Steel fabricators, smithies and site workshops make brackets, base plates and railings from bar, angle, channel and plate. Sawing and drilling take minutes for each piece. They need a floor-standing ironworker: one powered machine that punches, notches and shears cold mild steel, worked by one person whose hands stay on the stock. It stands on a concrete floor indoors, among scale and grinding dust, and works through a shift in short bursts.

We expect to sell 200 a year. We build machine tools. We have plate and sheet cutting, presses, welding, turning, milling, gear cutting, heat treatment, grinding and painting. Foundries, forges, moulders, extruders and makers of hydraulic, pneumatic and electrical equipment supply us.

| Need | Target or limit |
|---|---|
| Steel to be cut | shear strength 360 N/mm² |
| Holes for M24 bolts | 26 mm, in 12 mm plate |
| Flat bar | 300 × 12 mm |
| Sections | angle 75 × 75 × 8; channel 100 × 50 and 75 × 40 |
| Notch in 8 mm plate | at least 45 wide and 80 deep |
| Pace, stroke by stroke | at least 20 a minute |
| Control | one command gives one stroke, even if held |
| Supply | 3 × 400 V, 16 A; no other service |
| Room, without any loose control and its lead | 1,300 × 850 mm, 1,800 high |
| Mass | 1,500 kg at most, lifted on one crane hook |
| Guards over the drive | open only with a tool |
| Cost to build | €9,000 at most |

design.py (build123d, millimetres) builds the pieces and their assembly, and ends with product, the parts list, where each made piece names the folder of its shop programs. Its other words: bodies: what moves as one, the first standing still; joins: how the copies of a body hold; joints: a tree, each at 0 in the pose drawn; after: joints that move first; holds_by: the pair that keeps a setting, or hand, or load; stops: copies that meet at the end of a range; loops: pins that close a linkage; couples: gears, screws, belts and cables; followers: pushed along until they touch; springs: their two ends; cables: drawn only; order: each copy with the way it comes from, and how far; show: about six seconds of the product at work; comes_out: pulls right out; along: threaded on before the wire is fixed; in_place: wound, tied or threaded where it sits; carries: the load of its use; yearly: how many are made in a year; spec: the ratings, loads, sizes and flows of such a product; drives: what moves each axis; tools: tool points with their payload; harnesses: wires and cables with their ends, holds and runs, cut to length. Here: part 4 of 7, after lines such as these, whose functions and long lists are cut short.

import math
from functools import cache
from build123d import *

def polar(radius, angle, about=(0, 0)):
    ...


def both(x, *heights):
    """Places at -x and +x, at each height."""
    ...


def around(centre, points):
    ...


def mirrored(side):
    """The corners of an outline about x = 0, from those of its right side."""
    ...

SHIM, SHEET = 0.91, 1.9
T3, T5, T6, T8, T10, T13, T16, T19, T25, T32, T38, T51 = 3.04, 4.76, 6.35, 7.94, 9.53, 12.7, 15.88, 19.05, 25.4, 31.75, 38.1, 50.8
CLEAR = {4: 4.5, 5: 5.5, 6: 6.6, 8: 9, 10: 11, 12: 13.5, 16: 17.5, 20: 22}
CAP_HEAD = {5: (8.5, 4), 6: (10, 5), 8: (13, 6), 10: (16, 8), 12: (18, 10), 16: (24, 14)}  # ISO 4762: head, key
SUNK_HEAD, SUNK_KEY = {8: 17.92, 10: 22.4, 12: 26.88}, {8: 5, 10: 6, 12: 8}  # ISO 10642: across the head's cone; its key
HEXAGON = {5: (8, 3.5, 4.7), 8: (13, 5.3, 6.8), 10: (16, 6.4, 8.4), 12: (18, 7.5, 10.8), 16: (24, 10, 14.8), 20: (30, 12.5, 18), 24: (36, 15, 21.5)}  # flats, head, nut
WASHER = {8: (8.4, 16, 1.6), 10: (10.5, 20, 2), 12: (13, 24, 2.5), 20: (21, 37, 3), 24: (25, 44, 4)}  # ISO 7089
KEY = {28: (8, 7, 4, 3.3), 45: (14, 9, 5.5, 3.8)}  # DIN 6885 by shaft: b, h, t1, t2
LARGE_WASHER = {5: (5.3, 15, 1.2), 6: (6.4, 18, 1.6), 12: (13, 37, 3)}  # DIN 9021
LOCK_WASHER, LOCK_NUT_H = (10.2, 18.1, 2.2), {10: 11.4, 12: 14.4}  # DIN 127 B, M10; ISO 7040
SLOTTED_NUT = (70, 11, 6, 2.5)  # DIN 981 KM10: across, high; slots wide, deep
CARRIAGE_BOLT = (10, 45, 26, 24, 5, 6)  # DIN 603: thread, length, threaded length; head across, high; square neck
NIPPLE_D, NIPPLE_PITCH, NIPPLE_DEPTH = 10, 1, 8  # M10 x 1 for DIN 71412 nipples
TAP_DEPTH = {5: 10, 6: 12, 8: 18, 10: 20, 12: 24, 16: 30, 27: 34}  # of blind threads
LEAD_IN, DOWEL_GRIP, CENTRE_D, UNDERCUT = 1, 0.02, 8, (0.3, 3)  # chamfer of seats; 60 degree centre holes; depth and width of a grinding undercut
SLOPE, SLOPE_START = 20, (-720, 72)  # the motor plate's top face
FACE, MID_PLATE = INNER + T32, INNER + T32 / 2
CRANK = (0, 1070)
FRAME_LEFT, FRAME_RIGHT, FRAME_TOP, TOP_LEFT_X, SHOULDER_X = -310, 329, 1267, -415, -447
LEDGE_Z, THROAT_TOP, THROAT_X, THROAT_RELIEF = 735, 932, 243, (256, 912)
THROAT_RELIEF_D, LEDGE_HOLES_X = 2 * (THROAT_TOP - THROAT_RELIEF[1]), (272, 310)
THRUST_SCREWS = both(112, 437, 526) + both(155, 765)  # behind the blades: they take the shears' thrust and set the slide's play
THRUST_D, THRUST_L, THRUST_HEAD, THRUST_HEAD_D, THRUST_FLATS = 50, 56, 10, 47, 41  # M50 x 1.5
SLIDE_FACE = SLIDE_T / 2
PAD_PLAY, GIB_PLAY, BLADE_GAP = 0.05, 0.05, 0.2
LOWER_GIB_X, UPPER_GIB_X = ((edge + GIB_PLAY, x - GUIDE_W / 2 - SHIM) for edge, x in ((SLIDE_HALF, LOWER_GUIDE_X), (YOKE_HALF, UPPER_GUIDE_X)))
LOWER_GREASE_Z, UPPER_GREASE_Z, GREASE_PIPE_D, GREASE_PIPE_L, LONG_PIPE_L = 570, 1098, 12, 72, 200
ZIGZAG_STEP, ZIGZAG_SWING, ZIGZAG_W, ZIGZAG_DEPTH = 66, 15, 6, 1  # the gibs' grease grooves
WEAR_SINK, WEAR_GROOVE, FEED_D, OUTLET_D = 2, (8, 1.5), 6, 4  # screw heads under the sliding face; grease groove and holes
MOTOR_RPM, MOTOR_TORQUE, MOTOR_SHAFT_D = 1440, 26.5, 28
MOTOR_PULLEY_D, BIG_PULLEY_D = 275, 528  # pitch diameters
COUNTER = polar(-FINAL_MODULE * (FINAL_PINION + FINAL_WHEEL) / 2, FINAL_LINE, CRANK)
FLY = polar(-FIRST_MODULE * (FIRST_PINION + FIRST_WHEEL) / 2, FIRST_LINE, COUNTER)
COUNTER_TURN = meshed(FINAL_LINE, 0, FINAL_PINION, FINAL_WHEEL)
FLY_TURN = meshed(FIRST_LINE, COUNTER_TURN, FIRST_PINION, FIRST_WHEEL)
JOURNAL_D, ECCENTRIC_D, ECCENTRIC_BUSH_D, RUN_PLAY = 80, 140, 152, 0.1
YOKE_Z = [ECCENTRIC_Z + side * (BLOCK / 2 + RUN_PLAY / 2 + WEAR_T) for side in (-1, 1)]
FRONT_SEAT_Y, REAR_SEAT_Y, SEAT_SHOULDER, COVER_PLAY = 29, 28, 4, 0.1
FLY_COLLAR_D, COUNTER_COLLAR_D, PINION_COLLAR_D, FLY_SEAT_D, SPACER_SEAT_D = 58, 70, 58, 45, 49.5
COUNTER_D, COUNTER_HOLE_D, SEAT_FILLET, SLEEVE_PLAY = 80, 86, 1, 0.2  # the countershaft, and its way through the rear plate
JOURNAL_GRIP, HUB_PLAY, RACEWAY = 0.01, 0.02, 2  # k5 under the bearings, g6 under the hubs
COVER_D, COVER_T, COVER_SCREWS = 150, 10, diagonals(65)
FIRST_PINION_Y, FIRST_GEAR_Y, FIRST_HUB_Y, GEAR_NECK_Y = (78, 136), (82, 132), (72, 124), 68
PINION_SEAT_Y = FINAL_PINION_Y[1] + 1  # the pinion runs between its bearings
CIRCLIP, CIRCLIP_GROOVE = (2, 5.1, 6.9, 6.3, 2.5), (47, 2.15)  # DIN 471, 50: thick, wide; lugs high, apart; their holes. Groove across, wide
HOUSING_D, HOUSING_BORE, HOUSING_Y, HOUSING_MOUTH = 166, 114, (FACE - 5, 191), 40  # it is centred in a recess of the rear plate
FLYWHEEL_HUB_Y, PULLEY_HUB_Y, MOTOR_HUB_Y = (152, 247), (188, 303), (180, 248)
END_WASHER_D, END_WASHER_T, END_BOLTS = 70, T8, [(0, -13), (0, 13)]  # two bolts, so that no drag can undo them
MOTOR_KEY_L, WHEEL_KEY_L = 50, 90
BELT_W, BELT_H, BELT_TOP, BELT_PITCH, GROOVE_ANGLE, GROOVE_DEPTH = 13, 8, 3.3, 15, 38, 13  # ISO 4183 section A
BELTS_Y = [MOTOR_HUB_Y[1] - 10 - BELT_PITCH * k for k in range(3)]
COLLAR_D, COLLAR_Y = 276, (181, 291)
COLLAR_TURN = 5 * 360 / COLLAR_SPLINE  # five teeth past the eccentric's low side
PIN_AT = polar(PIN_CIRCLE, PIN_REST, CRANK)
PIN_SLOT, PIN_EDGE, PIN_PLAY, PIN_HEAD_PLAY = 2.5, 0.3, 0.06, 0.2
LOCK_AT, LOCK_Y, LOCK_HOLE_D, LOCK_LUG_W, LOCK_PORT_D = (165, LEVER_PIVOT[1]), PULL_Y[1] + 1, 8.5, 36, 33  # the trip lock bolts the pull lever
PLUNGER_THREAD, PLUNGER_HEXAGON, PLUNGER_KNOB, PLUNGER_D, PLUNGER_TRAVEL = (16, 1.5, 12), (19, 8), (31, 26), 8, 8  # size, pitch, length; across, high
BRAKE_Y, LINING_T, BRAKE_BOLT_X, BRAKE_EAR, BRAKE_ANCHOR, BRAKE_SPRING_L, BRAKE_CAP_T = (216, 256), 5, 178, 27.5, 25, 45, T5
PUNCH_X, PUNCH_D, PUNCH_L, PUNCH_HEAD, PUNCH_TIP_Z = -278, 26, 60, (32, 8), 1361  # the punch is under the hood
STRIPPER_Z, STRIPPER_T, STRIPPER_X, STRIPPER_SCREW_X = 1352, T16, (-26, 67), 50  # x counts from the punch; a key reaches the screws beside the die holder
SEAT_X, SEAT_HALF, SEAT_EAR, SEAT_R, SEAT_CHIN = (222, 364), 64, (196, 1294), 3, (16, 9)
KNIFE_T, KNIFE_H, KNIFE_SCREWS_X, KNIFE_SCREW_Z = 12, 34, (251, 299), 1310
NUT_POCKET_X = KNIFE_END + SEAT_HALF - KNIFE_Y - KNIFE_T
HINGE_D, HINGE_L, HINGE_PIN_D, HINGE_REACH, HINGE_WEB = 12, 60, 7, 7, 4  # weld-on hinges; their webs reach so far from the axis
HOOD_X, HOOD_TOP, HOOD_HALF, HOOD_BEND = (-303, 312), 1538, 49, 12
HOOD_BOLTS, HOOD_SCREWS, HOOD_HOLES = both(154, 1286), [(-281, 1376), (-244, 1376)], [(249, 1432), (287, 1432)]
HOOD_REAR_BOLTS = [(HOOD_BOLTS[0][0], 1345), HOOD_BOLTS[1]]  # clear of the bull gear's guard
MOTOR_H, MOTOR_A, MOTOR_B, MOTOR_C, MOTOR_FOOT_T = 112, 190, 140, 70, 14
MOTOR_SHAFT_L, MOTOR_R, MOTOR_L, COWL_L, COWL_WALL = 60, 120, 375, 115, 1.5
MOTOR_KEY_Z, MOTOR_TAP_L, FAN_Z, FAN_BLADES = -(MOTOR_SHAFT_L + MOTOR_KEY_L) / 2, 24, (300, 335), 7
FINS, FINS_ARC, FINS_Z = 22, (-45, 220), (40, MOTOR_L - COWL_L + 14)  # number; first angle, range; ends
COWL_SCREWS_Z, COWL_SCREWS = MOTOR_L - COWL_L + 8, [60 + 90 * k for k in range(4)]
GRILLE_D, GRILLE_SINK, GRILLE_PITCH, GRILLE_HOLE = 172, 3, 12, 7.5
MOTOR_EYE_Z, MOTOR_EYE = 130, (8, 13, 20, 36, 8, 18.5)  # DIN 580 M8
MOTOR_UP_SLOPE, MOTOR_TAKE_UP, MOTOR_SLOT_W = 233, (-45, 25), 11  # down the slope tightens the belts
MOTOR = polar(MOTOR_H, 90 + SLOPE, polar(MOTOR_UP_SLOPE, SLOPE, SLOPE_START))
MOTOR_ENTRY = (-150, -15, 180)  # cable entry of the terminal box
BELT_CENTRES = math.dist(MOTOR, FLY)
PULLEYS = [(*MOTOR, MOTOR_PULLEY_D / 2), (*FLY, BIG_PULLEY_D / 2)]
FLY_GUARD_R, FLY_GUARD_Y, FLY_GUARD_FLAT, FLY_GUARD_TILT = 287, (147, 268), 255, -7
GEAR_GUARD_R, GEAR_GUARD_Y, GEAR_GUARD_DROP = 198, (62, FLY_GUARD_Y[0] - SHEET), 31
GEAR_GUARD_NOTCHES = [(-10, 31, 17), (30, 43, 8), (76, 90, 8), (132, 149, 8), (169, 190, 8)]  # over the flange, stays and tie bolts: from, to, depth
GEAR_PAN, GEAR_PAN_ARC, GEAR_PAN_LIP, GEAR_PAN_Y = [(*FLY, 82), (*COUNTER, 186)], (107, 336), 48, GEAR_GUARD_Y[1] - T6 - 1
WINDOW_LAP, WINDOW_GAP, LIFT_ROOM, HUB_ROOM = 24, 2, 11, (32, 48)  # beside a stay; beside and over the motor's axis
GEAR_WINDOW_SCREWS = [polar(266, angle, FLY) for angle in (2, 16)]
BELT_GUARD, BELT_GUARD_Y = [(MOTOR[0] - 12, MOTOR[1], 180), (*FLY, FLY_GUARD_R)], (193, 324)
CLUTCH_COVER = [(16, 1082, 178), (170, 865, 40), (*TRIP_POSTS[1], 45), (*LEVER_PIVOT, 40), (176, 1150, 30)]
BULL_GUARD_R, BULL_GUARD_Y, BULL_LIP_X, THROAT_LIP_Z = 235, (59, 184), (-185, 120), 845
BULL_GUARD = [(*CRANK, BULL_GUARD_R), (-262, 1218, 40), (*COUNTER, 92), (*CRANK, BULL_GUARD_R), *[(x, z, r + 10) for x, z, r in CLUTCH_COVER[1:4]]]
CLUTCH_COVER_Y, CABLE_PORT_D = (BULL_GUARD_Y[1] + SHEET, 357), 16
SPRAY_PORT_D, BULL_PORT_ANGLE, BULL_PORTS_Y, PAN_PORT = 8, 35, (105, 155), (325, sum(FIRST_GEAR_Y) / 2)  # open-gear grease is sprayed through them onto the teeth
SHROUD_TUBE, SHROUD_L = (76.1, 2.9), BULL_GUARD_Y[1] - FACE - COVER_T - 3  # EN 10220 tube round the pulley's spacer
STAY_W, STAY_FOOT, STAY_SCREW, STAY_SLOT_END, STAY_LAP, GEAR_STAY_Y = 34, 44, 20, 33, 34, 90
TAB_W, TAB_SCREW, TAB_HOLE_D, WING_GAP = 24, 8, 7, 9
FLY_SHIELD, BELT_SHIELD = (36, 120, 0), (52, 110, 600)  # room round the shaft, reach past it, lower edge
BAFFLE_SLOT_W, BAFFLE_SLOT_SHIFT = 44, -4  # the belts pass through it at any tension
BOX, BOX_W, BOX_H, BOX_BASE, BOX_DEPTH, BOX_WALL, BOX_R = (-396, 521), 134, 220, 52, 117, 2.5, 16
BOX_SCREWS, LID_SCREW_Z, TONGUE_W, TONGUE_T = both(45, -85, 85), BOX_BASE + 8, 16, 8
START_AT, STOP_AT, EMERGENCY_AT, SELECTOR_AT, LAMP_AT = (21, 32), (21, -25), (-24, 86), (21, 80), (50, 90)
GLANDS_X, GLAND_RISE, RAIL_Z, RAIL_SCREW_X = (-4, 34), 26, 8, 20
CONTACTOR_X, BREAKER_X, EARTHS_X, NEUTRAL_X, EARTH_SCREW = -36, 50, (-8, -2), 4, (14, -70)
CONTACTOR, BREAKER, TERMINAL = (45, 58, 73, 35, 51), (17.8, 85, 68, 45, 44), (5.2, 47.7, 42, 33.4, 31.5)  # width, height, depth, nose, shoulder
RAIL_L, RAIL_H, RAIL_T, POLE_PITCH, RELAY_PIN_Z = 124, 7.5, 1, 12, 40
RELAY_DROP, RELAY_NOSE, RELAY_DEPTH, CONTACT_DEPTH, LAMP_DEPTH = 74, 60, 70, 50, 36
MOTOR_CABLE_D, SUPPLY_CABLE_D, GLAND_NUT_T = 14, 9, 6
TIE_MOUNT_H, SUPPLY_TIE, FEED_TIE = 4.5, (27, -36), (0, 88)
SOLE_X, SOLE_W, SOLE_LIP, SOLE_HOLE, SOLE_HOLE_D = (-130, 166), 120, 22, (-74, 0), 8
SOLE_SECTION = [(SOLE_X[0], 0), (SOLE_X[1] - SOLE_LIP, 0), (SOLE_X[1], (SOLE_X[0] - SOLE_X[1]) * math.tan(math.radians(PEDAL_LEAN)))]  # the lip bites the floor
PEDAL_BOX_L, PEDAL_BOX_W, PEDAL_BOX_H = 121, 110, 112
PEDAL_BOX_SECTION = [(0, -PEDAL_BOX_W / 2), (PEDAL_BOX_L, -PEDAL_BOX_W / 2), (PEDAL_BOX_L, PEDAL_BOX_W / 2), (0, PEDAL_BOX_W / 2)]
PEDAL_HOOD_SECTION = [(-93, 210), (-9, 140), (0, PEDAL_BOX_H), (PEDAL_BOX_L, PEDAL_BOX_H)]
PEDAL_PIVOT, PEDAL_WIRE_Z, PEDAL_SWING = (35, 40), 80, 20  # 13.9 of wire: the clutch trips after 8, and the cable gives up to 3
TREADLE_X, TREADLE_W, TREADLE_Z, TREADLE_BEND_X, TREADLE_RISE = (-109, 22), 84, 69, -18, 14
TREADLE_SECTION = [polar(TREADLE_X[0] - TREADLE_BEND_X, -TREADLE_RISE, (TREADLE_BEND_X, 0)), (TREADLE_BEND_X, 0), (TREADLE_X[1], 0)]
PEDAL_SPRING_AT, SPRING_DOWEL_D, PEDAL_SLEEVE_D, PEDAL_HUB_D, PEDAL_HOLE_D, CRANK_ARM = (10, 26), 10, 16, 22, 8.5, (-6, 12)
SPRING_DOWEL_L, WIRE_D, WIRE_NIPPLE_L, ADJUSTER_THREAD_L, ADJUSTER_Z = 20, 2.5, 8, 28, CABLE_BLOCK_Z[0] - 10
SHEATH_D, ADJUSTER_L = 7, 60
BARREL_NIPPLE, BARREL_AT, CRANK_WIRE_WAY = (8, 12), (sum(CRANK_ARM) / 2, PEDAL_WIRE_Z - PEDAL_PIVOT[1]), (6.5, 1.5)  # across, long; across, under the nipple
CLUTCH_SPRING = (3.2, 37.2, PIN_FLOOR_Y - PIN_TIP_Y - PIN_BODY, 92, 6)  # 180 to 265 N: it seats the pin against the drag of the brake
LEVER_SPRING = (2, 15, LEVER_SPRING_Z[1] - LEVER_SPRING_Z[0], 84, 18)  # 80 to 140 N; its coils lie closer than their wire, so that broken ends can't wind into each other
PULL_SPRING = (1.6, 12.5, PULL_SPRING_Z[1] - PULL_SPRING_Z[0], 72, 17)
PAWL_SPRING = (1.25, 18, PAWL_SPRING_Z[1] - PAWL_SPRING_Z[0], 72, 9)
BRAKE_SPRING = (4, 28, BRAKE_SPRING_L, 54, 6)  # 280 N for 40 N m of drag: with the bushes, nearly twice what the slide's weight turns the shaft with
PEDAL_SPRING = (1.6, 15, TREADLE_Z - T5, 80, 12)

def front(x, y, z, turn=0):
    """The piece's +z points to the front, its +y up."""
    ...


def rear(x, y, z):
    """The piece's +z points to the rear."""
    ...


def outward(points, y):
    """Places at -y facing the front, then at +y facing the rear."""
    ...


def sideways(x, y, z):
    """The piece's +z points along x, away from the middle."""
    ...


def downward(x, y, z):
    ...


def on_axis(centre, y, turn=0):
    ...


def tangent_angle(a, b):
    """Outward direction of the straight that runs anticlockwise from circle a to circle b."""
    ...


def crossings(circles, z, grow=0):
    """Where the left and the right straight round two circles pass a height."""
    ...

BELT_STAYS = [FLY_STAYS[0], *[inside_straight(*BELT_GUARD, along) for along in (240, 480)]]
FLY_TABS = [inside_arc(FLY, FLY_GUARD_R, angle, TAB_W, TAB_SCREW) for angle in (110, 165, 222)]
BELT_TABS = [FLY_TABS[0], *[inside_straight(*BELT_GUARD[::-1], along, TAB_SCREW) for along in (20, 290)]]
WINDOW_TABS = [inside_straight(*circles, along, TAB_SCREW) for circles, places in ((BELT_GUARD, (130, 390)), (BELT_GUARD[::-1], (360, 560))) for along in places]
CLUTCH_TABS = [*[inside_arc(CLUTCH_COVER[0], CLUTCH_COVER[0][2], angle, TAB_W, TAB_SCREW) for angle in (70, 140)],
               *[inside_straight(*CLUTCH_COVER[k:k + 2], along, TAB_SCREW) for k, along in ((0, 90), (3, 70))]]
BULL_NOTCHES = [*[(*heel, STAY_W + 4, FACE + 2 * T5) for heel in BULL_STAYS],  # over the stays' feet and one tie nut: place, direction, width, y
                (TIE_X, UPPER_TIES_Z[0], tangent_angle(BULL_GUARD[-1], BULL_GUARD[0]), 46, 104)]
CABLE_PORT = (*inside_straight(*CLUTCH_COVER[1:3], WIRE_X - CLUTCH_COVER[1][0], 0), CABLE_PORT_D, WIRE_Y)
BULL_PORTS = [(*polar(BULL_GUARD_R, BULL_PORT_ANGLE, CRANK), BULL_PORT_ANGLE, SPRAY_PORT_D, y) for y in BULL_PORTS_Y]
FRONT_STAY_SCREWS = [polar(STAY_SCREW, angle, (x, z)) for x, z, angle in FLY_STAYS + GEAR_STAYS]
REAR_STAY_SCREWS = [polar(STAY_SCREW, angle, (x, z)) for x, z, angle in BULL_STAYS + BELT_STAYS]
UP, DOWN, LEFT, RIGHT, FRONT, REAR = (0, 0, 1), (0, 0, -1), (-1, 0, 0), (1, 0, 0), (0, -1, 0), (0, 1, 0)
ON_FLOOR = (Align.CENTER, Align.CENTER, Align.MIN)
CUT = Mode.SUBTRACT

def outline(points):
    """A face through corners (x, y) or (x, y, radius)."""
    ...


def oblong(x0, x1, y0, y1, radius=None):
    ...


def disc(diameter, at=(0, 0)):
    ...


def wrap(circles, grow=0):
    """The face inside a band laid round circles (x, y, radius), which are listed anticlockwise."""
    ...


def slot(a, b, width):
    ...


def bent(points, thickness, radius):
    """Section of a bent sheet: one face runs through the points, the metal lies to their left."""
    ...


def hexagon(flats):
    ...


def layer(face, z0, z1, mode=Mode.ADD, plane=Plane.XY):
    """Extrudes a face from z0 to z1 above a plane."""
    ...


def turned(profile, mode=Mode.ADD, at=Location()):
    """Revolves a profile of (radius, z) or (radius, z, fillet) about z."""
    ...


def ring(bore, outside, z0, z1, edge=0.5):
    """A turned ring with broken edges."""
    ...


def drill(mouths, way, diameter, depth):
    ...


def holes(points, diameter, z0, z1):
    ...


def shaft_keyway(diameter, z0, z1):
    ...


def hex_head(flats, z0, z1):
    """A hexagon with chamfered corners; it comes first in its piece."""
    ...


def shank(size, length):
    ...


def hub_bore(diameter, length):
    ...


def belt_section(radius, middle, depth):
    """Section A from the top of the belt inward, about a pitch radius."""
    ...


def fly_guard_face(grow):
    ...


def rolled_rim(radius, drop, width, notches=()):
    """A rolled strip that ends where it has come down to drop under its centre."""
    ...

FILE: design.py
def make_flywheel_guard_rim():
    return rolled_rim(FLY_GUARD_R, FLY_GUARD_FLAT, FLY_GUARD_Y[1] - FLY_GUARD_Y[0])


def make_flywheel_guard_floor():
    half = (FLY_GUARD_R - SHEET) * math.cos(math.asin(FLY_GUARD_FLAT / FLY_GUARD_R))
    with BuildPart() as floor:
        layer(oblong(-half, half, -FLY_GUARD_FLAT, SHEET - FLY_GUARD_FLAT), 0, FLY_GUARD_Y[1] - FLY_GUARD_Y[0])
    return floor.part


def shield_side(hub, reach, foot):
    """What a shield covers: all to the left of the flywheel shaft, and under it."""
    x, z, far = *FLY, 2 * FLY_GUARD_R
    return outline([(x - far, z + far), (x - hub, z + far), (x - hub, z - hub, 20), (x + reach, z - hub, 10), (x + reach, foot), (x - far, foot)])

def make_gear_guard_face():
    hub, reach, foot = FLY_SHIELD
    shift = Pos(-COUNTER[0], -COUNTER[1])
    with BuildPart() as face:
        layer(fly_guard_face(-WING_GAP).moved(shift * Location((*FLY, 0), FLY_GUARD_TILT)), 0, SHEET)  # a wing that closes the flywheel guard's back
        layer(shield_side(hub - 1, reach + 1, foot).moved(shift), 0, SHEET, CUT)
        layer(slot(FLY, polar(2 * hub, 225, FLY), FLY_COLLAR_D + 6).moved(shift), 0, SHEET, CUT)
        with BuildSketch():
            Circle(GEAR_GUARD_R)
            add(oblong(-GEAR_GUARD_R, GEAR_GUARD_R, -GEAR_GUARD_R, -GEAR_GUARD_DROP), mode=CUT)
        extrude(amount=SHEET)
        fillet([edge for edge in face.edges().filter_by(Axis.Z) if edge.center().X < FLY[0] - COUNTER[0] + hub or edge.center().Y < -GEAR_GUARD_R], 2)
        holes([(x - COUNTER[0], z - COUNTER[1]) for x, z in GEAR_WINDOW_SCREWS], CLEAR[5], 0, SHEET)
    return face.part


def make_gear_guard_rim():
    return rolled_rim(GEAR_GUARD_R, GEAR_GUARD_DROP, GEAR_GUARD_Y[1] - GEAR_GUARD_Y[0], GEAR_GUARD_NOTCHES)


def make_gear_pan():  # keeps fingers out of the first pair of gears from below, and their grease off the work
    (pinion, wheel), (start, end), turn = GEAR_PAN, GEAR_PAN_ARC, tangent_angle(*GEAR_PAN) % 360
    with BuildPart() as pan:
        with BuildSketch():
            with BuildLine():
                ends = []
                for inset in (0, T5):
                    first = CenterArc(pinion[:2], pinion[2] - inset, start, turn - start)
                    last = CenterArc(wheel[:2], wheel[2] - inset, turn, end - turn)
                    Line(first @ 1, last @ 0)
                    ends.append((first @ 0, PolarLine(last @ 1, GEAR_PAN_LIP, end + 90) @ 1))
                for outer, inner in zip(*ends):
                    Line(outer, inner)
            make_face()
        extrude(amount=GEAR_PAN_Y - FACE)
        drill([(*COUNTER, PAN_PORT[1] - FACE)], polar(1, PAN_PORT[0]), SPRAY_PORT_D, wheel[2] + 1)
    return pan.part


def make_gear_window():  # a clear pane that shuts the corner between the two guards and the pan
    x, z, radius = GEAR_PAN[1]
    with BuildPart() as pane:
        layer(disc(2 * radius, COUNTER), 0, T6)
        layer(oblong(x - radius, x + radius, z - GEAR_GUARD_DROP + WINDOW_LAP, z + radius), 0, T6, CUT)
        holes([FLY], 2 * (FLY_GUARD_R - WING_GAP - WINDOW_LAP), 0, T6)
        fillet(pane.edges().filter_by(Axis.Z), 3)
        holes(GEAR_WINDOW_SCREWS, CLEAR[5], 0, T6)
    return pane.part


def guard_back(circles, tabs=(), ports=()):
    with BuildPart() as back:
        layer(wrap(circles), 0, SHEET)
        if tabs:
            holes([tab[:2] for tab in tabs], TAB_HOLE_D, 0, SHEET)
        for at, diameter in ports:
            holes([at], diameter, 0, SHEET)
    return back.part


def guard_rim(circles, span, notches=(), ports=()):
    """Notches and ports are given by place, direction, width and y."""
    width = span[1] - span[0]
    with BuildPart() as rim:
        layer(wrap(circles), 0, width)
        layer(wrap(circles, -SHEET), 0, width, CUT)
        for x, z, angle, across, y in notches:
            layer(oblong(0, 20, -across / 2, across / 2).moved(Location((x, z, 0), angle)), span[1] - y, width, CUT)
        for x, z, angle, diameter, y in ports:
            drill([(*polar(-diameter, angle, (x, z)), span[1] - y)], polar(1, angle), diameter, 2 * diameter)
    return rim.part


def make_belt_guard_back():
    return guard_back(BELT_GUARD)


def make_belt_guard_rim():
    return guard_rim(BELT_GUARD, BELT_GUARD_Y)


def stay_notch(x, z, angle, room):
    half = STAY_W / 2 + room
    return oblong(-WINDOW_GAP, STAY_FOOT, -half, half, 4).moved(Location((x, z, 0), angle))


def make_belt_window():  # a clear pane over the guard's lower part, through which the belts are watched; it lifts off over the motor's shaft
    on_slope, (beside, over), (down, up) = Location((*SLOPE_START, 0), SLOPE), HUB_ROOM, (MOTOR_UP_SLOPE + shift for shift in MOTOR_TAKE_UP)
    with BuildPart() as pane:
        layer(wrap(BELT_GUARD), 0, T6)
        layer(oblong(FLY[0] - 2 * FLY_GUARD_R, 0, BELT_SHIELD[2] - WINDOW_GAP, HOOD_TOP), 0, T6, CUT)
        layer(oblong(0, 2 * MOTOR_UP_SLOPE, -MOTOR_H, WINDOW_GAP).moved(on_slope), 0, T6, CUT)
        layer(oblong(down - beside, up + beside, -MOTOR_H, MOTOR_H + over, beside).moved(on_slope), 0, T6, CUT)
        layer(stay_notch(*BELT_STAYS[1], LIFT_ROOM), 0, T6, CUT)
        holes([tab[:2] for tab in WINDOW_TABS], TAB_HOLE_D, 0, T6)
    return pane.part


def make_belt_baffle():  # shuts the big pulley off from the guard's lower part
    with BuildPart() as baffle:
        layer(oblong(*crossings(BELT_GUARD, BELT_SHIELD[2], -SHEET - 0.5), *BELT_GUARD_Y), 0, SHEET)
        for x in crossings(PULLEYS, BELT_SHIELD[2], BELT_TOP - BELT_H / 2):
            layer(slot(*[(x + BAFFLE_SLOT_SHIFT, y) for y in (BELT_GUARD_Y[0], BELTS_Y[0] + BELT_W / 2)], BAFFLE_SLOT_W), 0, SHEET, CUT)
    return baffle.part


def make_bull_guard_back():
    hub, _, foot = BELT_SHIELD
    with BuildPart() as back:
        layer(wrap(BELT_GUARD), 0, SHEET)  # a wing that closes the belt guard beside the big pulley
        for heel in BELT_STAYS:
            layer(stay_notch(*heel, WINDOW_GAP), 0, SHEET, CUT)
        layer(oblong(FLY[0] - hub - 10, 0, foot, FRAME_TOP, 10), 0, SHEET, Mode.INTERSECT)
        holes([FLY], FLY_COLLAR_D + 6, 0, SHEET)
        layer(wrap(BULL_GUARD), 0, SHEET)
        layer(wrap(CLUTCH_COVER, -SHEET), 0, SHEET, CUT)
        holes([COUNTER], HOUSING_D + 2 * WINDOW_GAP, 0, SHEET)
    return back.part


def make_bull_guard_rim():
    return guard_rim(BULL_GUARD, BULL_GUARD_Y, BULL_NOTCHES, BULL_PORTS)


def make_shaft_shroud():
    outside, wall = SHROUD_TUBE
    with BuildPart() as tube:
        layer(disc(outside), 0, SHROUD_L)
        holes([(0, 0)], outside - 2 * wall, 0, SHROUD_L)
    return tube.part


def make_bull_guard_lip():  # closes the guard where it stands over the rear plate
    with BuildPart() as lip:
        layer(wrap(BULL_GUARD), 0, T5)
        layer(oblong(*BULL_LIP_X, FRAME_TOP, HOOD_TOP), 0, T5, Mode.INTERSECT)
    return lip.part


def make_throat_lip():  # closes the guard where it stands over the throat
    with BuildPart() as lip:
        layer(outline([(THROAT_X, LEDGE_Z), (FRAME_RIGHT, LEDGE_Z), (FRAME_RIGHT, THROAT_TOP), (THROAT_RELIEF[0], THROAT_TOP)]), 0, T5)
        layer(disc(THROAT_RELIEF_D, THROAT_RELIEF), 0, T5)
        layer(wrap(BULL_GUARD), 0, T5, Mode.INTERSECT)
        layer(oblong(0, FRAME_RIGHT, LEDGE_Z, THROAT_LIP_Z), 0, T5, CUT)
    return lip.part


def make_clutch_cover_back():  # it unscrews to set the brake and the pedal's wire
    return guard_back(CLUTCH_COVER, CLUTCH_TABS, [(LOCK_AT, LOCK_PORT_D)])


def make_clutch_cover_rim():
    return guard_rim(CLUTCH_COVER, CLUTCH_COVER_Y, ports=[CABLE_PORT])


def inner_shield(face, tabs, side):
    """Closes a guard's open side; it slides in from the left, under the shaft."""
    with BuildPart() as shield:
        layer(face, 0, SHEET)
        layer(shield_side(*side), 0, SHEET, Mode.INTERSECT)
        holes([tab[:2] for tab in tabs], TAB_HOLE_D, 0, SHEET)
    return shield.part


def make_flywheel_shield():
    return inner_shield(fly_guard_face(0).moved(Location((*FLY, 0), FLY_GUARD_TILT)), FLY_TABS, FLY_SHIELD)


def make_pulley_shield():
    return inner_shield(wrap(BELT_GUARD), BELT_TABS, BELT_SHIELD)


@cache
def make_guard_tab():
    with BuildPart() as tab:
        layer(outline([(TAB_SCREW, -TAB_W / 2), (TAB_SCREW, TAB_W / 2), (-TAB_SCREW, TAB_W / 2, 6), (-TAB_SCREW, -TAB_W / 2, 6)]), 0, T6)
        holes([(0, 0)], 6, 0, T6)
    return tab.part


def stay_section(rim_start):
    return [(0, rim_start + STAY_LAP - FACE), (0, 0), (STAY_FOOT, 0)]


def stay(rim_start):
    """An angle that carries a guard: the foot lies on the frame, the leg is welded inside the rim."""
    with BuildPart() as angle:
        layer(bent(stay_section(rim_start), T5, T5), -STAY_W / 2, STAY_W / 2, plane=Plane.XZ)
        layer(slot((STAY_SCREW, 0), (STAY_SLOT_END, 0), CLEAR[10]), 0, T5, CUT)
    return angle.part


@cache
def make_flywheel_guard_stay():
    return stay(FLY_GUARD_Y[0])


@cache
def make_gear_guard_stay():
    return stay(GEAR_STAY_Y)


@cache
def make_belt_guard_stay():
    return stay(BELT_GUARD_Y[0])


# ======== Pedal

def make_pedal_sole():
    with BuildPart() as sole:
        layer(bent(SOLE_SECTION, T5, T5), -SOLE_W / 2, SOLE_W / 2, plane=Plane.XZ)
        holes([SOLE_HOLE], SOLE_HOLE_D, 0, T5)
        holes([PEDAL_SPRING_AT], SPRING_DOWEL_D - DOWEL_GRIP, 0, T5)
    return sole.part


def make_pedal_box():
    half = PEDAL_BOX_W / 2
    with BuildPart() as box:
        layer(bent(PEDAL_BOX_SECTION, T3, T3), T5, PEDAL_BOX_H)
        drill([(PEDAL_PIVOT[0], -half, PEDAL_PIVOT[1])], REAR, PEDAL_HOLE_D, PEDAL_BOX_W)
        drill([(PEDAL_BOX_L, 0, PEDAL_WIRE_Z)], LEFT, PEDAL_HOLE_D, T3)
    return box.part


def make_pedal_hood():
    half = PEDAL_BOX_W / 2
    with BuildPart() as hood:
        layer(bent(PEDAL_HOOD_SECTION, T3, T3), -half, half, plane=Plane.XZ)
        fillet([edge for edge in hood.edges() if abs(edge.length - T3) < 0.01 and edge.center().Z > PEDAL_HOOD_SECTION[0][1] - 1], 16)
    return hood.part


def make_treadle():
    half = TREADLE_W / 2
    with BuildPart() as treadle:
        layer(bent(TREADLE_SECTION, T6, T6), -half, half, plane=Plane.XZ)
        fillet([edge for edge in treadle.edges() if abs(edge.length - T6) < 0.01 and edge.center().X < TREADLE_BEND_X - half], half - 2)
        holes([PEDAL_SPRING_AT], SPRING_DOWEL_D - DOWEL_GRIP, 0, T6)
    return treadle.part


def make_treadle_crank():  # about the pivot: its heel rests on the sole, its toe meets the sole at full swing
    floor, seat, wire = T5 - PEDAL_PIVOT[1], TREADLE_Z - PEDAL_PIVOT[1], PEDAL_WIRE_Z - PEDAL_PIVOT[1]
    toe = polar(floor, 90 - PEDAL_SWING, polar(-24, -PEDAL_SWING))
    near, far = CRANK_ARM
    with BuildPart() as crank:
        layer(outline([toe, (0, -20, 8), (35, floor), (45, floor), (far, 18, 10), (far, wire + 10, 5), (near, wire + 10, 5), (near, seat), (-33, seat)]), -T13 / 2, T13 / 2)
        holes([(0, 0)], PEDAL_HUB_D, -T13 / 2, T13 / 2)
        holes([BARREL_AT], BARREL_NIPPLE[0] + SLEEVE_PLAY, -T13 / 2, T13 / 2)  # the nipple turns in it, so that the wire isn't kinked
        drill([(near, wire - CRANK_WIRE_WAY[1], 0)], RIGHT, CRANK_WIRE_WAY[0], far - near)
    return crank.part


def make_treadle_hub():
    half = PEDAL_BOX_W / 2 - T3 - 0.5
    with BuildPart() as hub:
        ring(PEDAL_SLEEVE_D, PEDAL_HUB_D, -half, half)
    return hub.part


def make_pedal_sleeve():  # the bolt clamps it between the box's sides and the treadle turns on it
    half = PEDAL_BOX_W / 2 - T3
    with BuildPart() as tube:
        ring(PEDAL_HOLE_D, PEDAL_SLEEVE_D - RUN_PLAY, -half, half, 0.2)
    return tube.part


def make_starter_bracket():
    with BuildPart() as bracket:
        layer(oblong(-BOX_W / 2, FRAME_LEFT - BOX[0], -BOX_H / 2 - 16, BOX_H / 2), -T6, 0)
        holes([*BOX_SCREWS, EARTH_SCREW], 5, -T6, 0)
        holes(both(RAIL_SCREW_X, RAIL_Z), 4, -T6, 0)
    return bracket.part


# ======== Bought units

def make_motor_housing():
    """Along its axis, the shaft's shoulder at z = 0 and the fan toward +z."""
    shell, lug, end = MOTOR_R - 20, MOTOR_R - COWL_WALL - 0.1, MOTOR_L - COWL_L
    feet = (MOTOR_C - 20, MOTOR_C + MOTOR_B + 20)
    with BuildPart() as housing:
        turned([(0, 1), (42, 1), (46, 12), (shell, 20), (shell + 8, 20), (shell + 8, 36), (shell, 36), (shell, end), (shell + 8, end), (shell + 8, end + 16), (46, end + 30), (0, end + 30)])
        with BuildSketch(Plane.XY.offset(FINS_Z[0])):
            with PolarLocations(shell + 8, FINS, *FINS_ARC):
                Rectangle(20.8, 4)
        extrude(amount=FINS_Z[1] - FINS_Z[0])  # cooling fins; the cowl sits on their ends
        for side in (-1, 1):
            sole = MOTOR_FOOT_T - MOTOR_H
            layer(outline([(side * x, y) for x, y in ((55, -MOTOR_H), (118, -MOTOR_H), (118, sole), (72, sole), (66, -60), (55, -60))]), *feet)
        drill([(x, -MOTOR_H, z) for x, z in both(MOTOR_A / 2, MOTOR_C, MOTOR_C + MOTOR_B)], REAR, 12, MOTOR_FOOT_T)
        layer(oblong(-130, -80, -25, 58), 75, 160)
        layer(oblong(-40, 72, 60, MOTOR_ENTRY[2], 8), -180, -120, plane=Plane.YZ)  # terminal box
        layer(oblong(-43, 75, 57, MOTOR_ENTRY[2] + 3, 10), -190, -180, plane=Plane.YZ)  # its lid
        drill([MOTOR_ENTRY], DOWN, 25, 30)  # M25 x 1.5
        layer(disc(26, (0, MOTOR_EYE_Z)), -MOTOR_R, 5 - shell, plane=Plane.XZ)
        drill([(0, MOTOR_R, MOTOR_EYE_Z)], FRONT, 8, TAP_DEPTH[8])
        for angle in COWL_SCREWS:
            layer(oblong(shell, lug, -5, 5).moved(Rot(0, 0, angle)), end, end + 16)
            drill([(*polar(MOTOR_R, angle), COWL_SCREWS_Z)], polar(-1, angle), 5, 14)
        holes([(0, 0)], MOTOR_SHAFT_D + 2.1, 0, MOTOR_L)
    return housing.part


def make_motor_cowl():
    start, crown, floor, flat = MOTOR_L - COWL_L, GRILLE_D / 2 + 10, MOTOR_L - GRILLE_SINK, MOTOR_H - COWL_WALL
    grille = [(GRILLE_PITCH * i, GRILLE_PITCH * j) for i in range(-6, 7) for j in range(-6, 7) if 1.5 < math.hypot(i, j) < 6.6]
    with BuildPart() as cowl:
        for inset, mode in ((0, Mode.ADD), (COWL_WALL, CUT)):
            with BuildPart(mode=mode):
                turned([(0, start), (0, floor - inset), (GRILLE_D / 2 + inset / 3, floor - inset), (GRILLE_D / 2 + GRILLE_SINK + inset / 3, MOTOR_L - inset),
                        (crown - inset / 3, MOTOR_L - inset, 8 - inset), (MOTOR_R - inset, MOTOR_L - 28 - inset / 3, 25 - inset), (MOTOR_R - inset, start)])
                layer(oblong(-MOTOR_R, MOTOR_R, -2 * MOTOR_R, inset - flat), start, MOTOR_L, CUT)
        with BuildSketch(Plane.XY.offset(floor)):
            with Locations(*grille):
                Rectangle(GRILLE_HOLE, GRILLE_HOLE)
        extrude(amount=-COWL_WALL, mode=CUT)
        for angle in COWL_SCREWS:
            drill([(*polar(MOTOR_R, angle), COWL_SCREWS_Z)], polar(-1, angle), CLEAR[5], 2 * COWL_WALL)
    return cowl.part


def make_motor_shaft():
    radius, (fan, end) = MOTOR_SHAFT_D / 2, FAN_Z
    with BuildPart() as shaft:
        turned([(0, -MOTOR_SHAFT_L + 0.5), (radius - 1, -MOTOR_SHAFT_L + 0.5), (radius, 1.5 - MOTOR_SHAFT_L), (radius, 0), (radius + 1, 0), (radius + 1, fan), (25, fan), (25, end), (0, end)])
        shaft_keyway(MOTOR_SHAFT_D, MOTOR_KEY_Z, MOTOR_KEY_Z + MOTOR_KEY_L)
        with BuildSketch(Plane.XY.offset(fan)):
            with PolarLocations(MOTOR_R / 2, FAN_BLADES):
                Rectangle(76, 3)
        extrude(amount=end - fan)
        drill([(0, 0, -MOTOR_SHAFT_L)], UP, 10, MOTOR_TAP_L)
    return shaft.part


@cache
def make_v_belt():
    wheels = [(0, 0, MOTOR_PULLEY_D / 2), (BELT_CENTRES, 0, BIG_PULLEY_D / 2)]
    angle = tangent_angle(*wheels)
    with BuildPart() as belt:
        for (x, y, radius), start, arc, side in ((wheels[0], -angle, 360 + 2 * angle, 1), (wheels[1], angle, -2 * angle, -1)):
            section = outline(belt_section(radius, 0, BELT_H)).moved(Plane.XZ.location)
            revolve(section.moved(Location((x, y, 0), start)), Axis((x, y, 0), UP), arc)
            extrude(section.moved(Location((x, y, 0), side * angle)), amount=-BELT_CENTRES * math.sin(math.radians(angle)), dir=polar(1, side * angle + 90))
    return belt.part


def bearing_split(bore, outside):
    return bore + 0.32 * (outside - bore)


@cache
def make_bearing_inner(bore, outside, width):
    shoulder = bearing_split(bore, outside) / 2
    with BuildPart() as race:
        ring(bore, 2 * shoulder, 0, width, 0.3)
        hub_bore(bore, width)
        turned([(shoulder - RACEWAY, width / 4), (shoulder, width / 4), (shoulder, 3 * width / 4), (shoulder - RACEWAY, 3 * width / 4)], CUT)
    return race.part


@cache
def make_bearing_outer(bore, outside, width):
    with BuildPart() as race:
        ring(bearing_split(bore, outside) + 0.1, outside, 0, width, 0.3)
        ring(bearing_split(bore, outside) + 0.1 - 2 * RACEWAY, outside - 2, width / 4 + 0.05, 3 * width / 4 - 0.05)  # balls or rollers in their raceway
    return race.part


def box_outline(inset=0):
    return oblong(inset - BOX_W / 2, BOX_W / 2 - inset, inset - BOX_H / 2, BOX_H / 2 - inset, BOX_R - inset)


def make_starter_case():
    wall = BOX_H / 2 - BOX_WALL
    with BuildPart() as case:
        layer(box_outline(), 0, BOX_BASE)
        layer(box_outline(BOX_WALL), BOX_WALL, BOX_BASE, CUT)
        for side in (-1, 1):  # tongues that take the lid's screws
            layer(oblong(-TONGUE_W / 2, TONGUE_W / 2, side * wall, side * (wall - TONGUE_T)), BOX_BASE - TONGUE_W / 2, LID_SCREW_Z + TONGUE_W / 2)
        drill([(0, -BOX_H / 2, LID_SCREW_Z)], REAR, 4, BOX_H)
        holes(BOX_SCREWS, CLEAR[5], 0, BOX_WALL)
        holes(both(RAIL_SCREW_X, RAIL_Z), CLEAR[4], 0, BOX_WALL)
        holes([EARTH_SCREW], 14, 0, BOX_WALL)
        drill([(x, -BOX_H / 2, GLAND_RISE) for x in GLANDS_X], REAR, 25.3, BOX_WALL)
    return case.part


def make_starter_lid():
    with BuildPart() as lid:
        layer(box_outline(), BOX_BASE, BOX_DEPTH)
        fillet(lid.edges().group_by(Axis.Z)[-1], 5)
        layer(box_outline(BOX_WALL), BOX_BASE, BOX_DEPTH - BOX_WALL, CUT)
        holes([START_AT, STOP_AT, EMERGENCY_AT, SELECTOR_AT], 22.3, BOX_BASE, BOX_DEPTH)  # IEC 60947-5-1
        holes([LAMP_AT], 16.3, BOX_BASE, BOX_DEPTH)
        drill([(0, -BOX_H / 2, LID_SCREW_Z)], REAR, CLEAR[4], BOX_H)
    return lid.part


@cache
def make_operator_barrel():
    """Bezel and threaded barrel of a 22 mm button or switch; z = 0 is the panel's face."""
    with BuildPart() as barrel:
        turned([(0, -20), (11, -20), (11, 0), (14.75, 0), (14.75, 9), (13.5, 11), (11.3, 11), (11.3, 1), (0, 1)])
    return barrel.part


@cache
def make_contact_block():  # with its fixing ring
    with BuildPart() as block:
        layer(disc(29), -22, -BOX_WALL)
        holes([(0, 0)], 22, -21, 0)
        layer(oblong(-10, 10, -19, 19), -CONTACT_DEPTH, -22)
    return block.part


@cache
def make_button_cap():
    with BuildPart() as cap:
        turned([(0, 5), (11.25, 5), (11.25, 13, 2), (0, 13)])
    return cap.part


def make_mushroom_head():
    with BuildPart() as head:
        turned([(0, 5), (11.25, 5), (11.25, 17), (16, 17), (16, 28, 6), (0, 28)])
    return head.part


def make_selector_handle():
    with BuildPart() as handle:
        layer(disc(22.5), 1, 13)
        layer(slot((-22, 0), (12, 0), 8), 12, 25)
    return handle.part


def make_signal_lamp():
    with BuildPart() as lamp:
        turned([(0, -LAMP_DEPTH), (7, -LAMP_DEPTH), (7, -23), (8, -23), (8, 0), (10, 0), (10, 9, 4), (0, 9)])
    return lamp.part


def make_lamp_nut():
    with BuildPart() as nut:
        ring(16, 20, -BOX_WALL - 4, -BOX_WALL, 0.3)
    return nut.part


def make_din_rail():  # EN 60715, 35 x 7.5; z = 0 is its face
    side = [(13.5, -RAIL_H), (13.5, -RAIL_T), (17.5, -RAIL_T), (17.5, 0), (13.5 - RAIL_T, 0), (13.5 - RAIL_T, RAIL_T - RAIL_H)]
    with BuildPart() as rail:
        layer(outline(mirrored(side)), -RAIL_L / 2, RAIL_L / 2, plane=Plane.YZ)
        holes(both(RAIL_SCREW_X, 0), CLEAR[4], -RAIL_H, 0)
    return rail.part


def make_tie_mount():  # self-adhesive, with a bridge for the cable tie
    with BuildPart() as mount:
        Box(19, 19, 1.5, align=ON_FLOOR)
        Box(8, 6, TIE_MOUNT_H, align=ON_FLOOR)
        layer(oblong(-2, 2, -3, 3), 1.5, TIE_MOUNT_H - 1.5, CUT)
    return mount.part


@cache
def make_rail_device(width, height, depth, nose, shoulder):
    """A contactor, breaker or terminal, clipped over the rail."""
    with BuildPart() as device:
        layer(oblong(-width / 2, width / 2, -height / 2, height / 2), -5.5, shoulder)
        layer(oblong(-width / 2, width / 2, -nose / 2, nose / 2), shoulder, depth)
        clip = [(17.6, 0), (17.6, -1.05), (17, -1.05), (17.6, -5.5)]
        layer(outline(mirrored(clip)), -width / 2, width / 2, CUT, Plane.YZ)
    return device.part


def make_contactor():
    with BuildPart() as contactor:
        add(make_rail_device(*CONTACTOR))
        drill([(k * POLE_PITCH, -CONTACTOR[1] / 2, RELAY_PIN_Z) for k in (-1, 0, 1)], REAR, 3, 10)  # load terminals
    return contactor.part


def make_overload_relay():  # hangs under the contactor by its three pins
    width, height, _, _, shoulder = CONTACTOR
    with BuildPart() as relay:
        layer(oblong(-width / 2, width / 2, -RELAY_DROP, -height / 2), 10, shoulder)
        layer(oblong(-width / 2, width / 2, -RELAY_NOSE, -height / 2), shoulder, RELAY_DEPTH)
        for k in (-1, 0, 1):
            layer(disc(3, (k * POLE_PITCH, RELAY_PIN_Z)), height / 2 - 9, height / 2, plane=Plane.XZ)
    return relay.part


@cache
def make_cable_gland(cable):  # M25 x 1.5
    with BuildPart() as gland:
        hex_head(29, 0, 6)
        turned([(0, -10), (12.5, -10), (12.5, 10), (14.5, 10), (14.5, 28, 6), (0, 28)])
        holes([(0, 0)], cable, -10, 28)
    return gland.part


@cache
def make_gland_nut():
    with BuildPart() as nut:
        hex_head(30, 0, GLAND_NUT_T)
        holes([(0, 0)], 25, 0, GLAND_NUT_T)
    return nut.part


@cache
def make_cable_adjuster():
    """Threaded end of the pedal cable's sheath."""
    with BuildPart() as adjuster:
        hex_head(13, 0, 6)
        turned([(0, 6), (5, 6), (5, ADJUSTER_L - 2), (4.5, ADJUSTER_L), (0, ADJUSTER_L)])
        shank(8, ADJUSTER_THREAD_L)
        holes([(0, 0)], WIRE_D + 0.5, -ADJUSTER_THREAD_L, ADJUSTER_L)
    return adjuster.part


def make_wire_nipple():
    with BuildPart() as nipple:
        ring(WIRE_D, 8, 0, WIRE_NIPPLE_L, 0.3)
        layer(hexagon(2).moved(Pos(0, WIRE_NIPPLE_L / 2)), 2.5, 4, CUT, Plane.YZ)  # socket of its grub screw
    return nipple.part


def make_circlip():
    (thickness, width, lug, gap, hole), inner = CIRCLIP, CIRCLIP_GROOVE[0] / 2
    with BuildPart() as circlip:
        layer(disc(2 * inner + 1.6 * width, (0, 0.2 * width)), 0, thickness)
        layer(oblong(-gap / 2 - width, gap / 2 + width, -inner - lug, 0, 1), 0, thickness)
        holes([(0, 0)], 2 * inner, 0, thickness)
        layer(oblong(-gap / 2, gap / 2, -2 * inner, 0), 0, thickness, CUT)
        holes(both((gap + width) / 2, hole - inner - lug), hole, 0, thickness)
    return circlip.part


def make_barrel_nipple():
    across, length = BARREL_NIPPLE
    with BuildPart() as nipple:
        Cylinder(across / 2, length)
        drill([(-across / 2, 0, 0)], RIGHT, WIRE_D, across)
        layer(hexagon(2), length / 2 - 2, length / 2, CUT)  # socket of its grub screw
    return nipple.part


def make_lock_barrel():  # z = 0 is its shoulder
    (size, _, length), (flats, height) = PLUNGER_THREAD, PLUNGER_HEXAGON
    with BuildPart() as barrel:
        hex_head(flats, 0, height)
        shank(size, length)
        holes([(0, 0)], PLUNGER_D, -length, 0)
        holes([(0, 0)], PLUNGER_D / 2, 0, height)
    return barrel.part


def make_lock_plunger():  # drawn pulled out and resting
    (across, height), pin, stem, foot = PLUNGER_KNOB, (PLUNGER_D - PIN_PLAY) / 2, (PLUNGER_D / 2 - RUN_PLAY) / 2, PLUNGER_HEXAGON[1] + PLUNGER_TRAVEL
    tip, neck, brim = -PLUNGER_THREAD[2], PLUNGER_HEXAGON[0] / 2, foot + height / 2
    with BuildPart() as plunger:
        turned([(0, tip), (pin - 0.5, tip), (pin, tip + 0.5), (pin, 0), (stem, 0), (stem, foot), (neck, foot), (neck, brim, 3), (across / 2, brim, 2),
                (across / 2, foot + height, 8), (0, foot + height)])
    return plunger.part


def hinge_half(x0, x1, web):
    """A barrel along x with the web that it is welded on by, which points at an angle from y."""
    layer(disc(HINGE_D), x0, x1, plane=Plane.YZ)
    layer(oblong(0, HINGE_REACH, -HINGE_WEB / 2, HINGE_WEB / 2).moved(Rot(0, 0, web)), x0, x1, plane=Plane.YZ)


@cache
def make_hinge_pin_half():
    with BuildPart() as half:
        hinge_half(-HINGE_L / 2, 0, 180)
        layer(disc(HINGE_PIN_D - RUN_PLAY), 0, HINGE_L / 3, plane=Plane.YZ)
    return half.part


@cache
def make_hinge_socket_half():
    with BuildPart() as half:
        hinge_half(RUN_PLAY, HINGE_L / 2, -90)
        drill([(0, 0, 0)], RIGHT, HINGE_PIN_D, HINGE_L / 3 + 1)
    return half.part


def make_eye_bolt(size, length, collar, outside, bar, rise):
    neck = rise - outside / 2 + 0.55 * bar
    with BuildPart() as eye:
        turned([(0, 0), (collar / 2, 0), (collar / 2, 0.4 * neck), (0.27 * collar, neck), (0, neck)])
        with Locations(Location((0, 0, rise), (90, 0, 0))):
            Torus((outside - bar) / 2, bar / 2)
        shank(size, length)
    return eye.part


def nipple_head(foot, at=Location()):
    turned([(0, 0), (3, 0), *[(r, foot + z) for r, z in ((3, 0), (2.45, 1.4), (2.45, 2.8), (3.25, 3.8), (3.25, 4.9), (1.6, 7.5), (0, 7.5))]], at=at)


@cache
def make_grease_nipple():  # DIN 71412 A, M10 x 1
    with BuildPart() as nipple:
        layer(hexagon(11).moved(Rot(0, 0, 30)), 0, 3)
        nipple_head(3)
        shank(10, 5.5)
        holes([(0, 0)], 2.5, -5.5, 3)
    return nipple.part


def make_angled_nipple():  # DIN 71412 B, M10 x 1
    with BuildPart() as nipple:
        layer(hexagon(11).moved(Rot(0, 0, 30)), 0, 8)
        nipple_head(6, Pos(0, 0, 4.5) * Rot(0, 45, 0))
        shank(10, 5.5)
        holes([(0, 0)], 2.5, -5.5, 4.5)
    return nipple.part


@cache
def make_grease_pipe(length):  # brings a nipple out through the guide block
    with BuildPart() as pipe:
        hex_head(13, length - 10, length)
        layer(disc(GREASE_PIPE_D), 0, length)
        shank(NIPPLE_D, 6.5)
        drill([(0, 0, length)], DOWN, NIPPLE_D, NIPPLE_DEPTH)
        holes([(0, 0)], OUTLET_D, -6.5, length)
    return pipe.part


# ======== Springs and standard fasteners

@cache
def make_spring(wire, outside, length):
    with BuildPart() as spring:
        layer(disc(outside), 0, length)
        holes([(0, 0)], outside - 2 * wire, 0, length)
    return spring.part


def make_clutch_spring():
    return make_spring(*CLUTCH_SPRING[:3])


def make_lever_spring():
    return make_spring(*LEVER_SPRING[:3])


def make_pull_spring():
    return make_spring(*PULL_SPRING[:3])


def make_pawl_spring():
    return make_spring(*PAWL_SPRING[:3])


def make_brake_spring():
    return make_spring(*BRAKE_SPRING[:3])


def make_pedal_spring():
    return make_spring(*PEDAL_SPRING[:3])

@cache
def make_cap_screw(size, length):
    head, key = CAP_HEAD[size]
    with BuildPart() as screw:
        turned([(0, 0), (head / 2, 0), (head / 2, 0.9 * size), (head / 2 - 0.09 * size, size), (0, size)])
        shank(size, length)
        layer(hexagon(key), 0.45 * size, size, CUT)
    return screw.part


@cache
def make_hex_bolt(size, length):
    with BuildPart() as bolt:
        hex_head(HEXAGON[size][0], 0, HEXAGON[size][1])
        shank(size, length)
    return bolt.part


@cache
def make_carriage_bolt():  # its square neck stands in the slot, so that the nut is tightened from above alone
    size, length, _, head, height, neck = CARRIAGE_BOLT
    dome = (head ** 2 / 4 + height ** 2) / (2 * height)
    with BuildPart() as bolt:
        with Locations((0, 0, height - dome)):
            Sphere(dome)
        split(bisect_by=Plane.XY)
        layer(oblong(-size / 2, size / 2, -size / 2, size / 2), -neck, 0)
        shank(size, length)
    return bolt.part


@cache
def make_sunk_screw(size, length):
    with BuildPart() as screw:
        turned([(0, 0), (1.12 * size, 0), (size / 2, -0.62 * size), (0, -0.62 * size)])
        shank(size, length)
        layer(hexagon(SUNK_KEY[size]), -0.44 * size, 0, CUT)
    return screw.part


@cache
def make_pan_screw(size, length):
    head, height = {4: (8, 3.1), 5: (9.5, 3.7), 6: (12, 4.6)}[size]
    with BuildPart() as screw:
        turned([(0, 0), (head / 2, 0), (head / 2, 0.45 * height), (0.3 * head, height), (0, height)])
        shank(size, length)
        for long, short in ((0.45, 0.09), (0.09, 0.45)):  # cross recess
            layer(oblong(-long * size, long * size, -short * size, short * size), 0.4 * height, height, CUT)
    return screw.part


@cache
def make_set_screw(size, length):
    with BuildPart() as screw:
        shank(size, length)
        layer(hexagon(size / 2), -0.6 * size, 0, CUT)
    return screw.part


@cache
def make_nut(size):
    with BuildPart() as nut:
        hex_head(HEXAGON[size][0], 0, HEXAGON[size][2])
        holes([(0, 0)], size, 0, HEXAGON[size][2])
    return nut.part


def make_lock_nut(size):  # with a nylon insert
    (flats, _, height), top = HEXAGON[size], LOCK_NUT_H[size]
    with BuildPart() as nut:
        hex_head(flats, 0, height)
        turned([(0, height), (0.47 * flats, height), (0.4 * flats, top), (0, top)])
        holes([(0, 0)], size, 0, top)
    return nut.part


@cache
def make_slotted_nut():
    outside, height, width, depth = SLOTTED_NUT
    with BuildPart() as nut:
        ring(THRUST_D, outside, 0, height)
        with PolarLocations(outside / 2, 4):
            Box(2 * depth, width, height, align=ON_FLOOR, mode=CUT)
    return nut.part


def plain_washer(bore, outside, thickness):
    with BuildPart() as washer:
        layer(disc(outside), 0, thickness)
        holes([(0, 0)], bore, 0, thickness)
    return washer.part


@cache
def make_washer(size):
    return plain_washer(*WASHER[size])


@cache
def make_large_washer(size):
    return plain_washer(*LARGE_WASHER[size])


@cache
def make_dowel(diameter, length):
    with BuildPart() as dowel:
        Cylinder(diameter / 2, length, align=ON_FLOOR)
        chamfer(dowel.edges().filter_by(GeomType.CIRCLE), 0.3)
    return dowel.part


def make_spring_pin(diameter, length):  # ISO 8752, drawn pressed in
    wall = diameter / 5
    with BuildPart() as pin:
        with Locations((0, 0, -length / 2)):
            Cylinder(diameter / 2, length)
        chamfer(pin.edges().filter_by(GeomType.CIRCLE), (diameter - 1) / 4, wall / 2)
        holes([(0, 0)], diameter - 2 * wall, -length, 0)
        layer(oblong(-0.3 * wall, 0.3 * wall, -diameter, 0), -length, 0, CUT)
    return pin.part


@cache
def make_lock_washer():  # drawn pressed flat
    bore, outside, thickness = LOCK_WASHER
    with BuildPart() as washer:
        layer(disc(outside), 0, thickness)
        holes([(0, 0)], bore, 0, thickness)
        layer(oblong(0, outside, -0.25, 0.25), 0, thickness, CUT)
    return washer.part


@cache
def make_key(shaft, length):
    """DIN 6885 form B, drawn where it lies on a shaft along z."""
    width, height, depth, _ = KEY[shaft]
    with BuildPart() as key:
        layer(oblong(shaft / 2 - depth, shaft / 2 - depth + height, -width / 2, width / 2), 0, length)
    return key.part


# ======== Assembly

ON_YOKE = [Pos(0, 0, YOKE_Z[0]), downward(0, 0, YOKE_Z[1])]
HALF_TURNS = [Rot(0, 0, 180), Rot(0, 0, 0)]  # left, right
ON_STAY_FEET = [*[front(x, -FACE - T5, z) for x, z in FRONT_STAY_SCREWS], *[rear(x, FACE + T5, z) for x, z in REAR_STAY_SCREWS]]
ON_GIB_INLETS = [turn * sideways(x[1], -ZIGZAG_SWING, z) for x, z in ((LOWER_GIB_X, LOWER_GREASE_Z), (UPPER_GIB_X, UPPER_GREASE_Z)) for turn in reversed(HALF_TURNS)]
GIB_PIPES_L = [*3 * [GREASE_PIPE_L], LONG_PIPE_L]  # the last reaches out under the slug chute
ON_FLANGES = [on_axis(CRANK, -FACE), rear(CRANK[0], FACE, CRANK[1]) * Rot(0, 0, -90)]  # each with its grease hole on the plate's way
ON_THRUST_SCREWS = [rear(x, SLIDE_FACE + PAD_PLAY, z) for x, z in THRUST_SCREWS]
ON_FLY_SEATS, ON_COUNTER_SEATS = ([front(x, -FRONT_SEAT_Y, z), rear(x, y, z)] for (x, z), y in ((FLY, REAR_SEAT_Y), (COUNTER, PINION_SEAT_Y)))
ON_COVER_SCREWS = [*outward(around(FLY, COVER_SCREWS), FACE + COVER_T), *[on_axis(at, -FACE - COVER_T) for at in around(COUNTER, COVER_SCREWS)]]
ON_PIN = rear(PIN_AT[0], 0, PIN_AT[1]) * Rot(0, 0, -COLLAR_TURN)
ON_PUNCH_GUARD = Pos(PUNCH_X + STRIPPER_X[0] - SHEET, 0, STRIPPER_Z) * Plane.YZ.location
ON_HOOD_BOLTS = [*[front(x, -HOOD_HALF, z) for x, z in HOOD_BOLTS], *[rear(x, HOOD_HALF, z) for x, z in HOOD_REAR_BOLTS]]
ON_KNIFE_NUTS = [*outward([(x, KNIFE_SCREW_Z) for x in KNIFE_SCREWS_X], SEAT_HALF), sideways(NUT_POCKET_X, 0, KNIFE_SCREW_Z)]
ON_SHAFT_ENDS = [on_axis(COUNTER, -FIRST_HUB_Y[1], COUNTER_TURN), on_axis(FLY, -FLYWHEEL_HUB_Y[1], FLY_TURN), on_axis(FLY, PULLEY_HUB_Y[1], FLY_TURN) * Rot(180, 0, 0)]
ON_COLLAR = rear(0, COLLAR_Y[1], CRANK[1])
ON_END_BOLTS = [place * Pos(x, y, END_WASHER_T) for place in (*ON_SHAFT_ENDS, ON_COLLAR) for x, y in END_BOLTS]
ON_MOTOR_END = rear(MOTOR[0], MOTOR_HUB_Y[1], MOTOR[1])
ON_BRAKE = Pos(BRAKE_BOLT_X, sum(BRAKE_Y) / 2, CRANK[1] + BRAKE_EAR)
ON_LOCK = rear(LOCK_AT[0], LOCK_Y + T13, LOCK_AT[1])
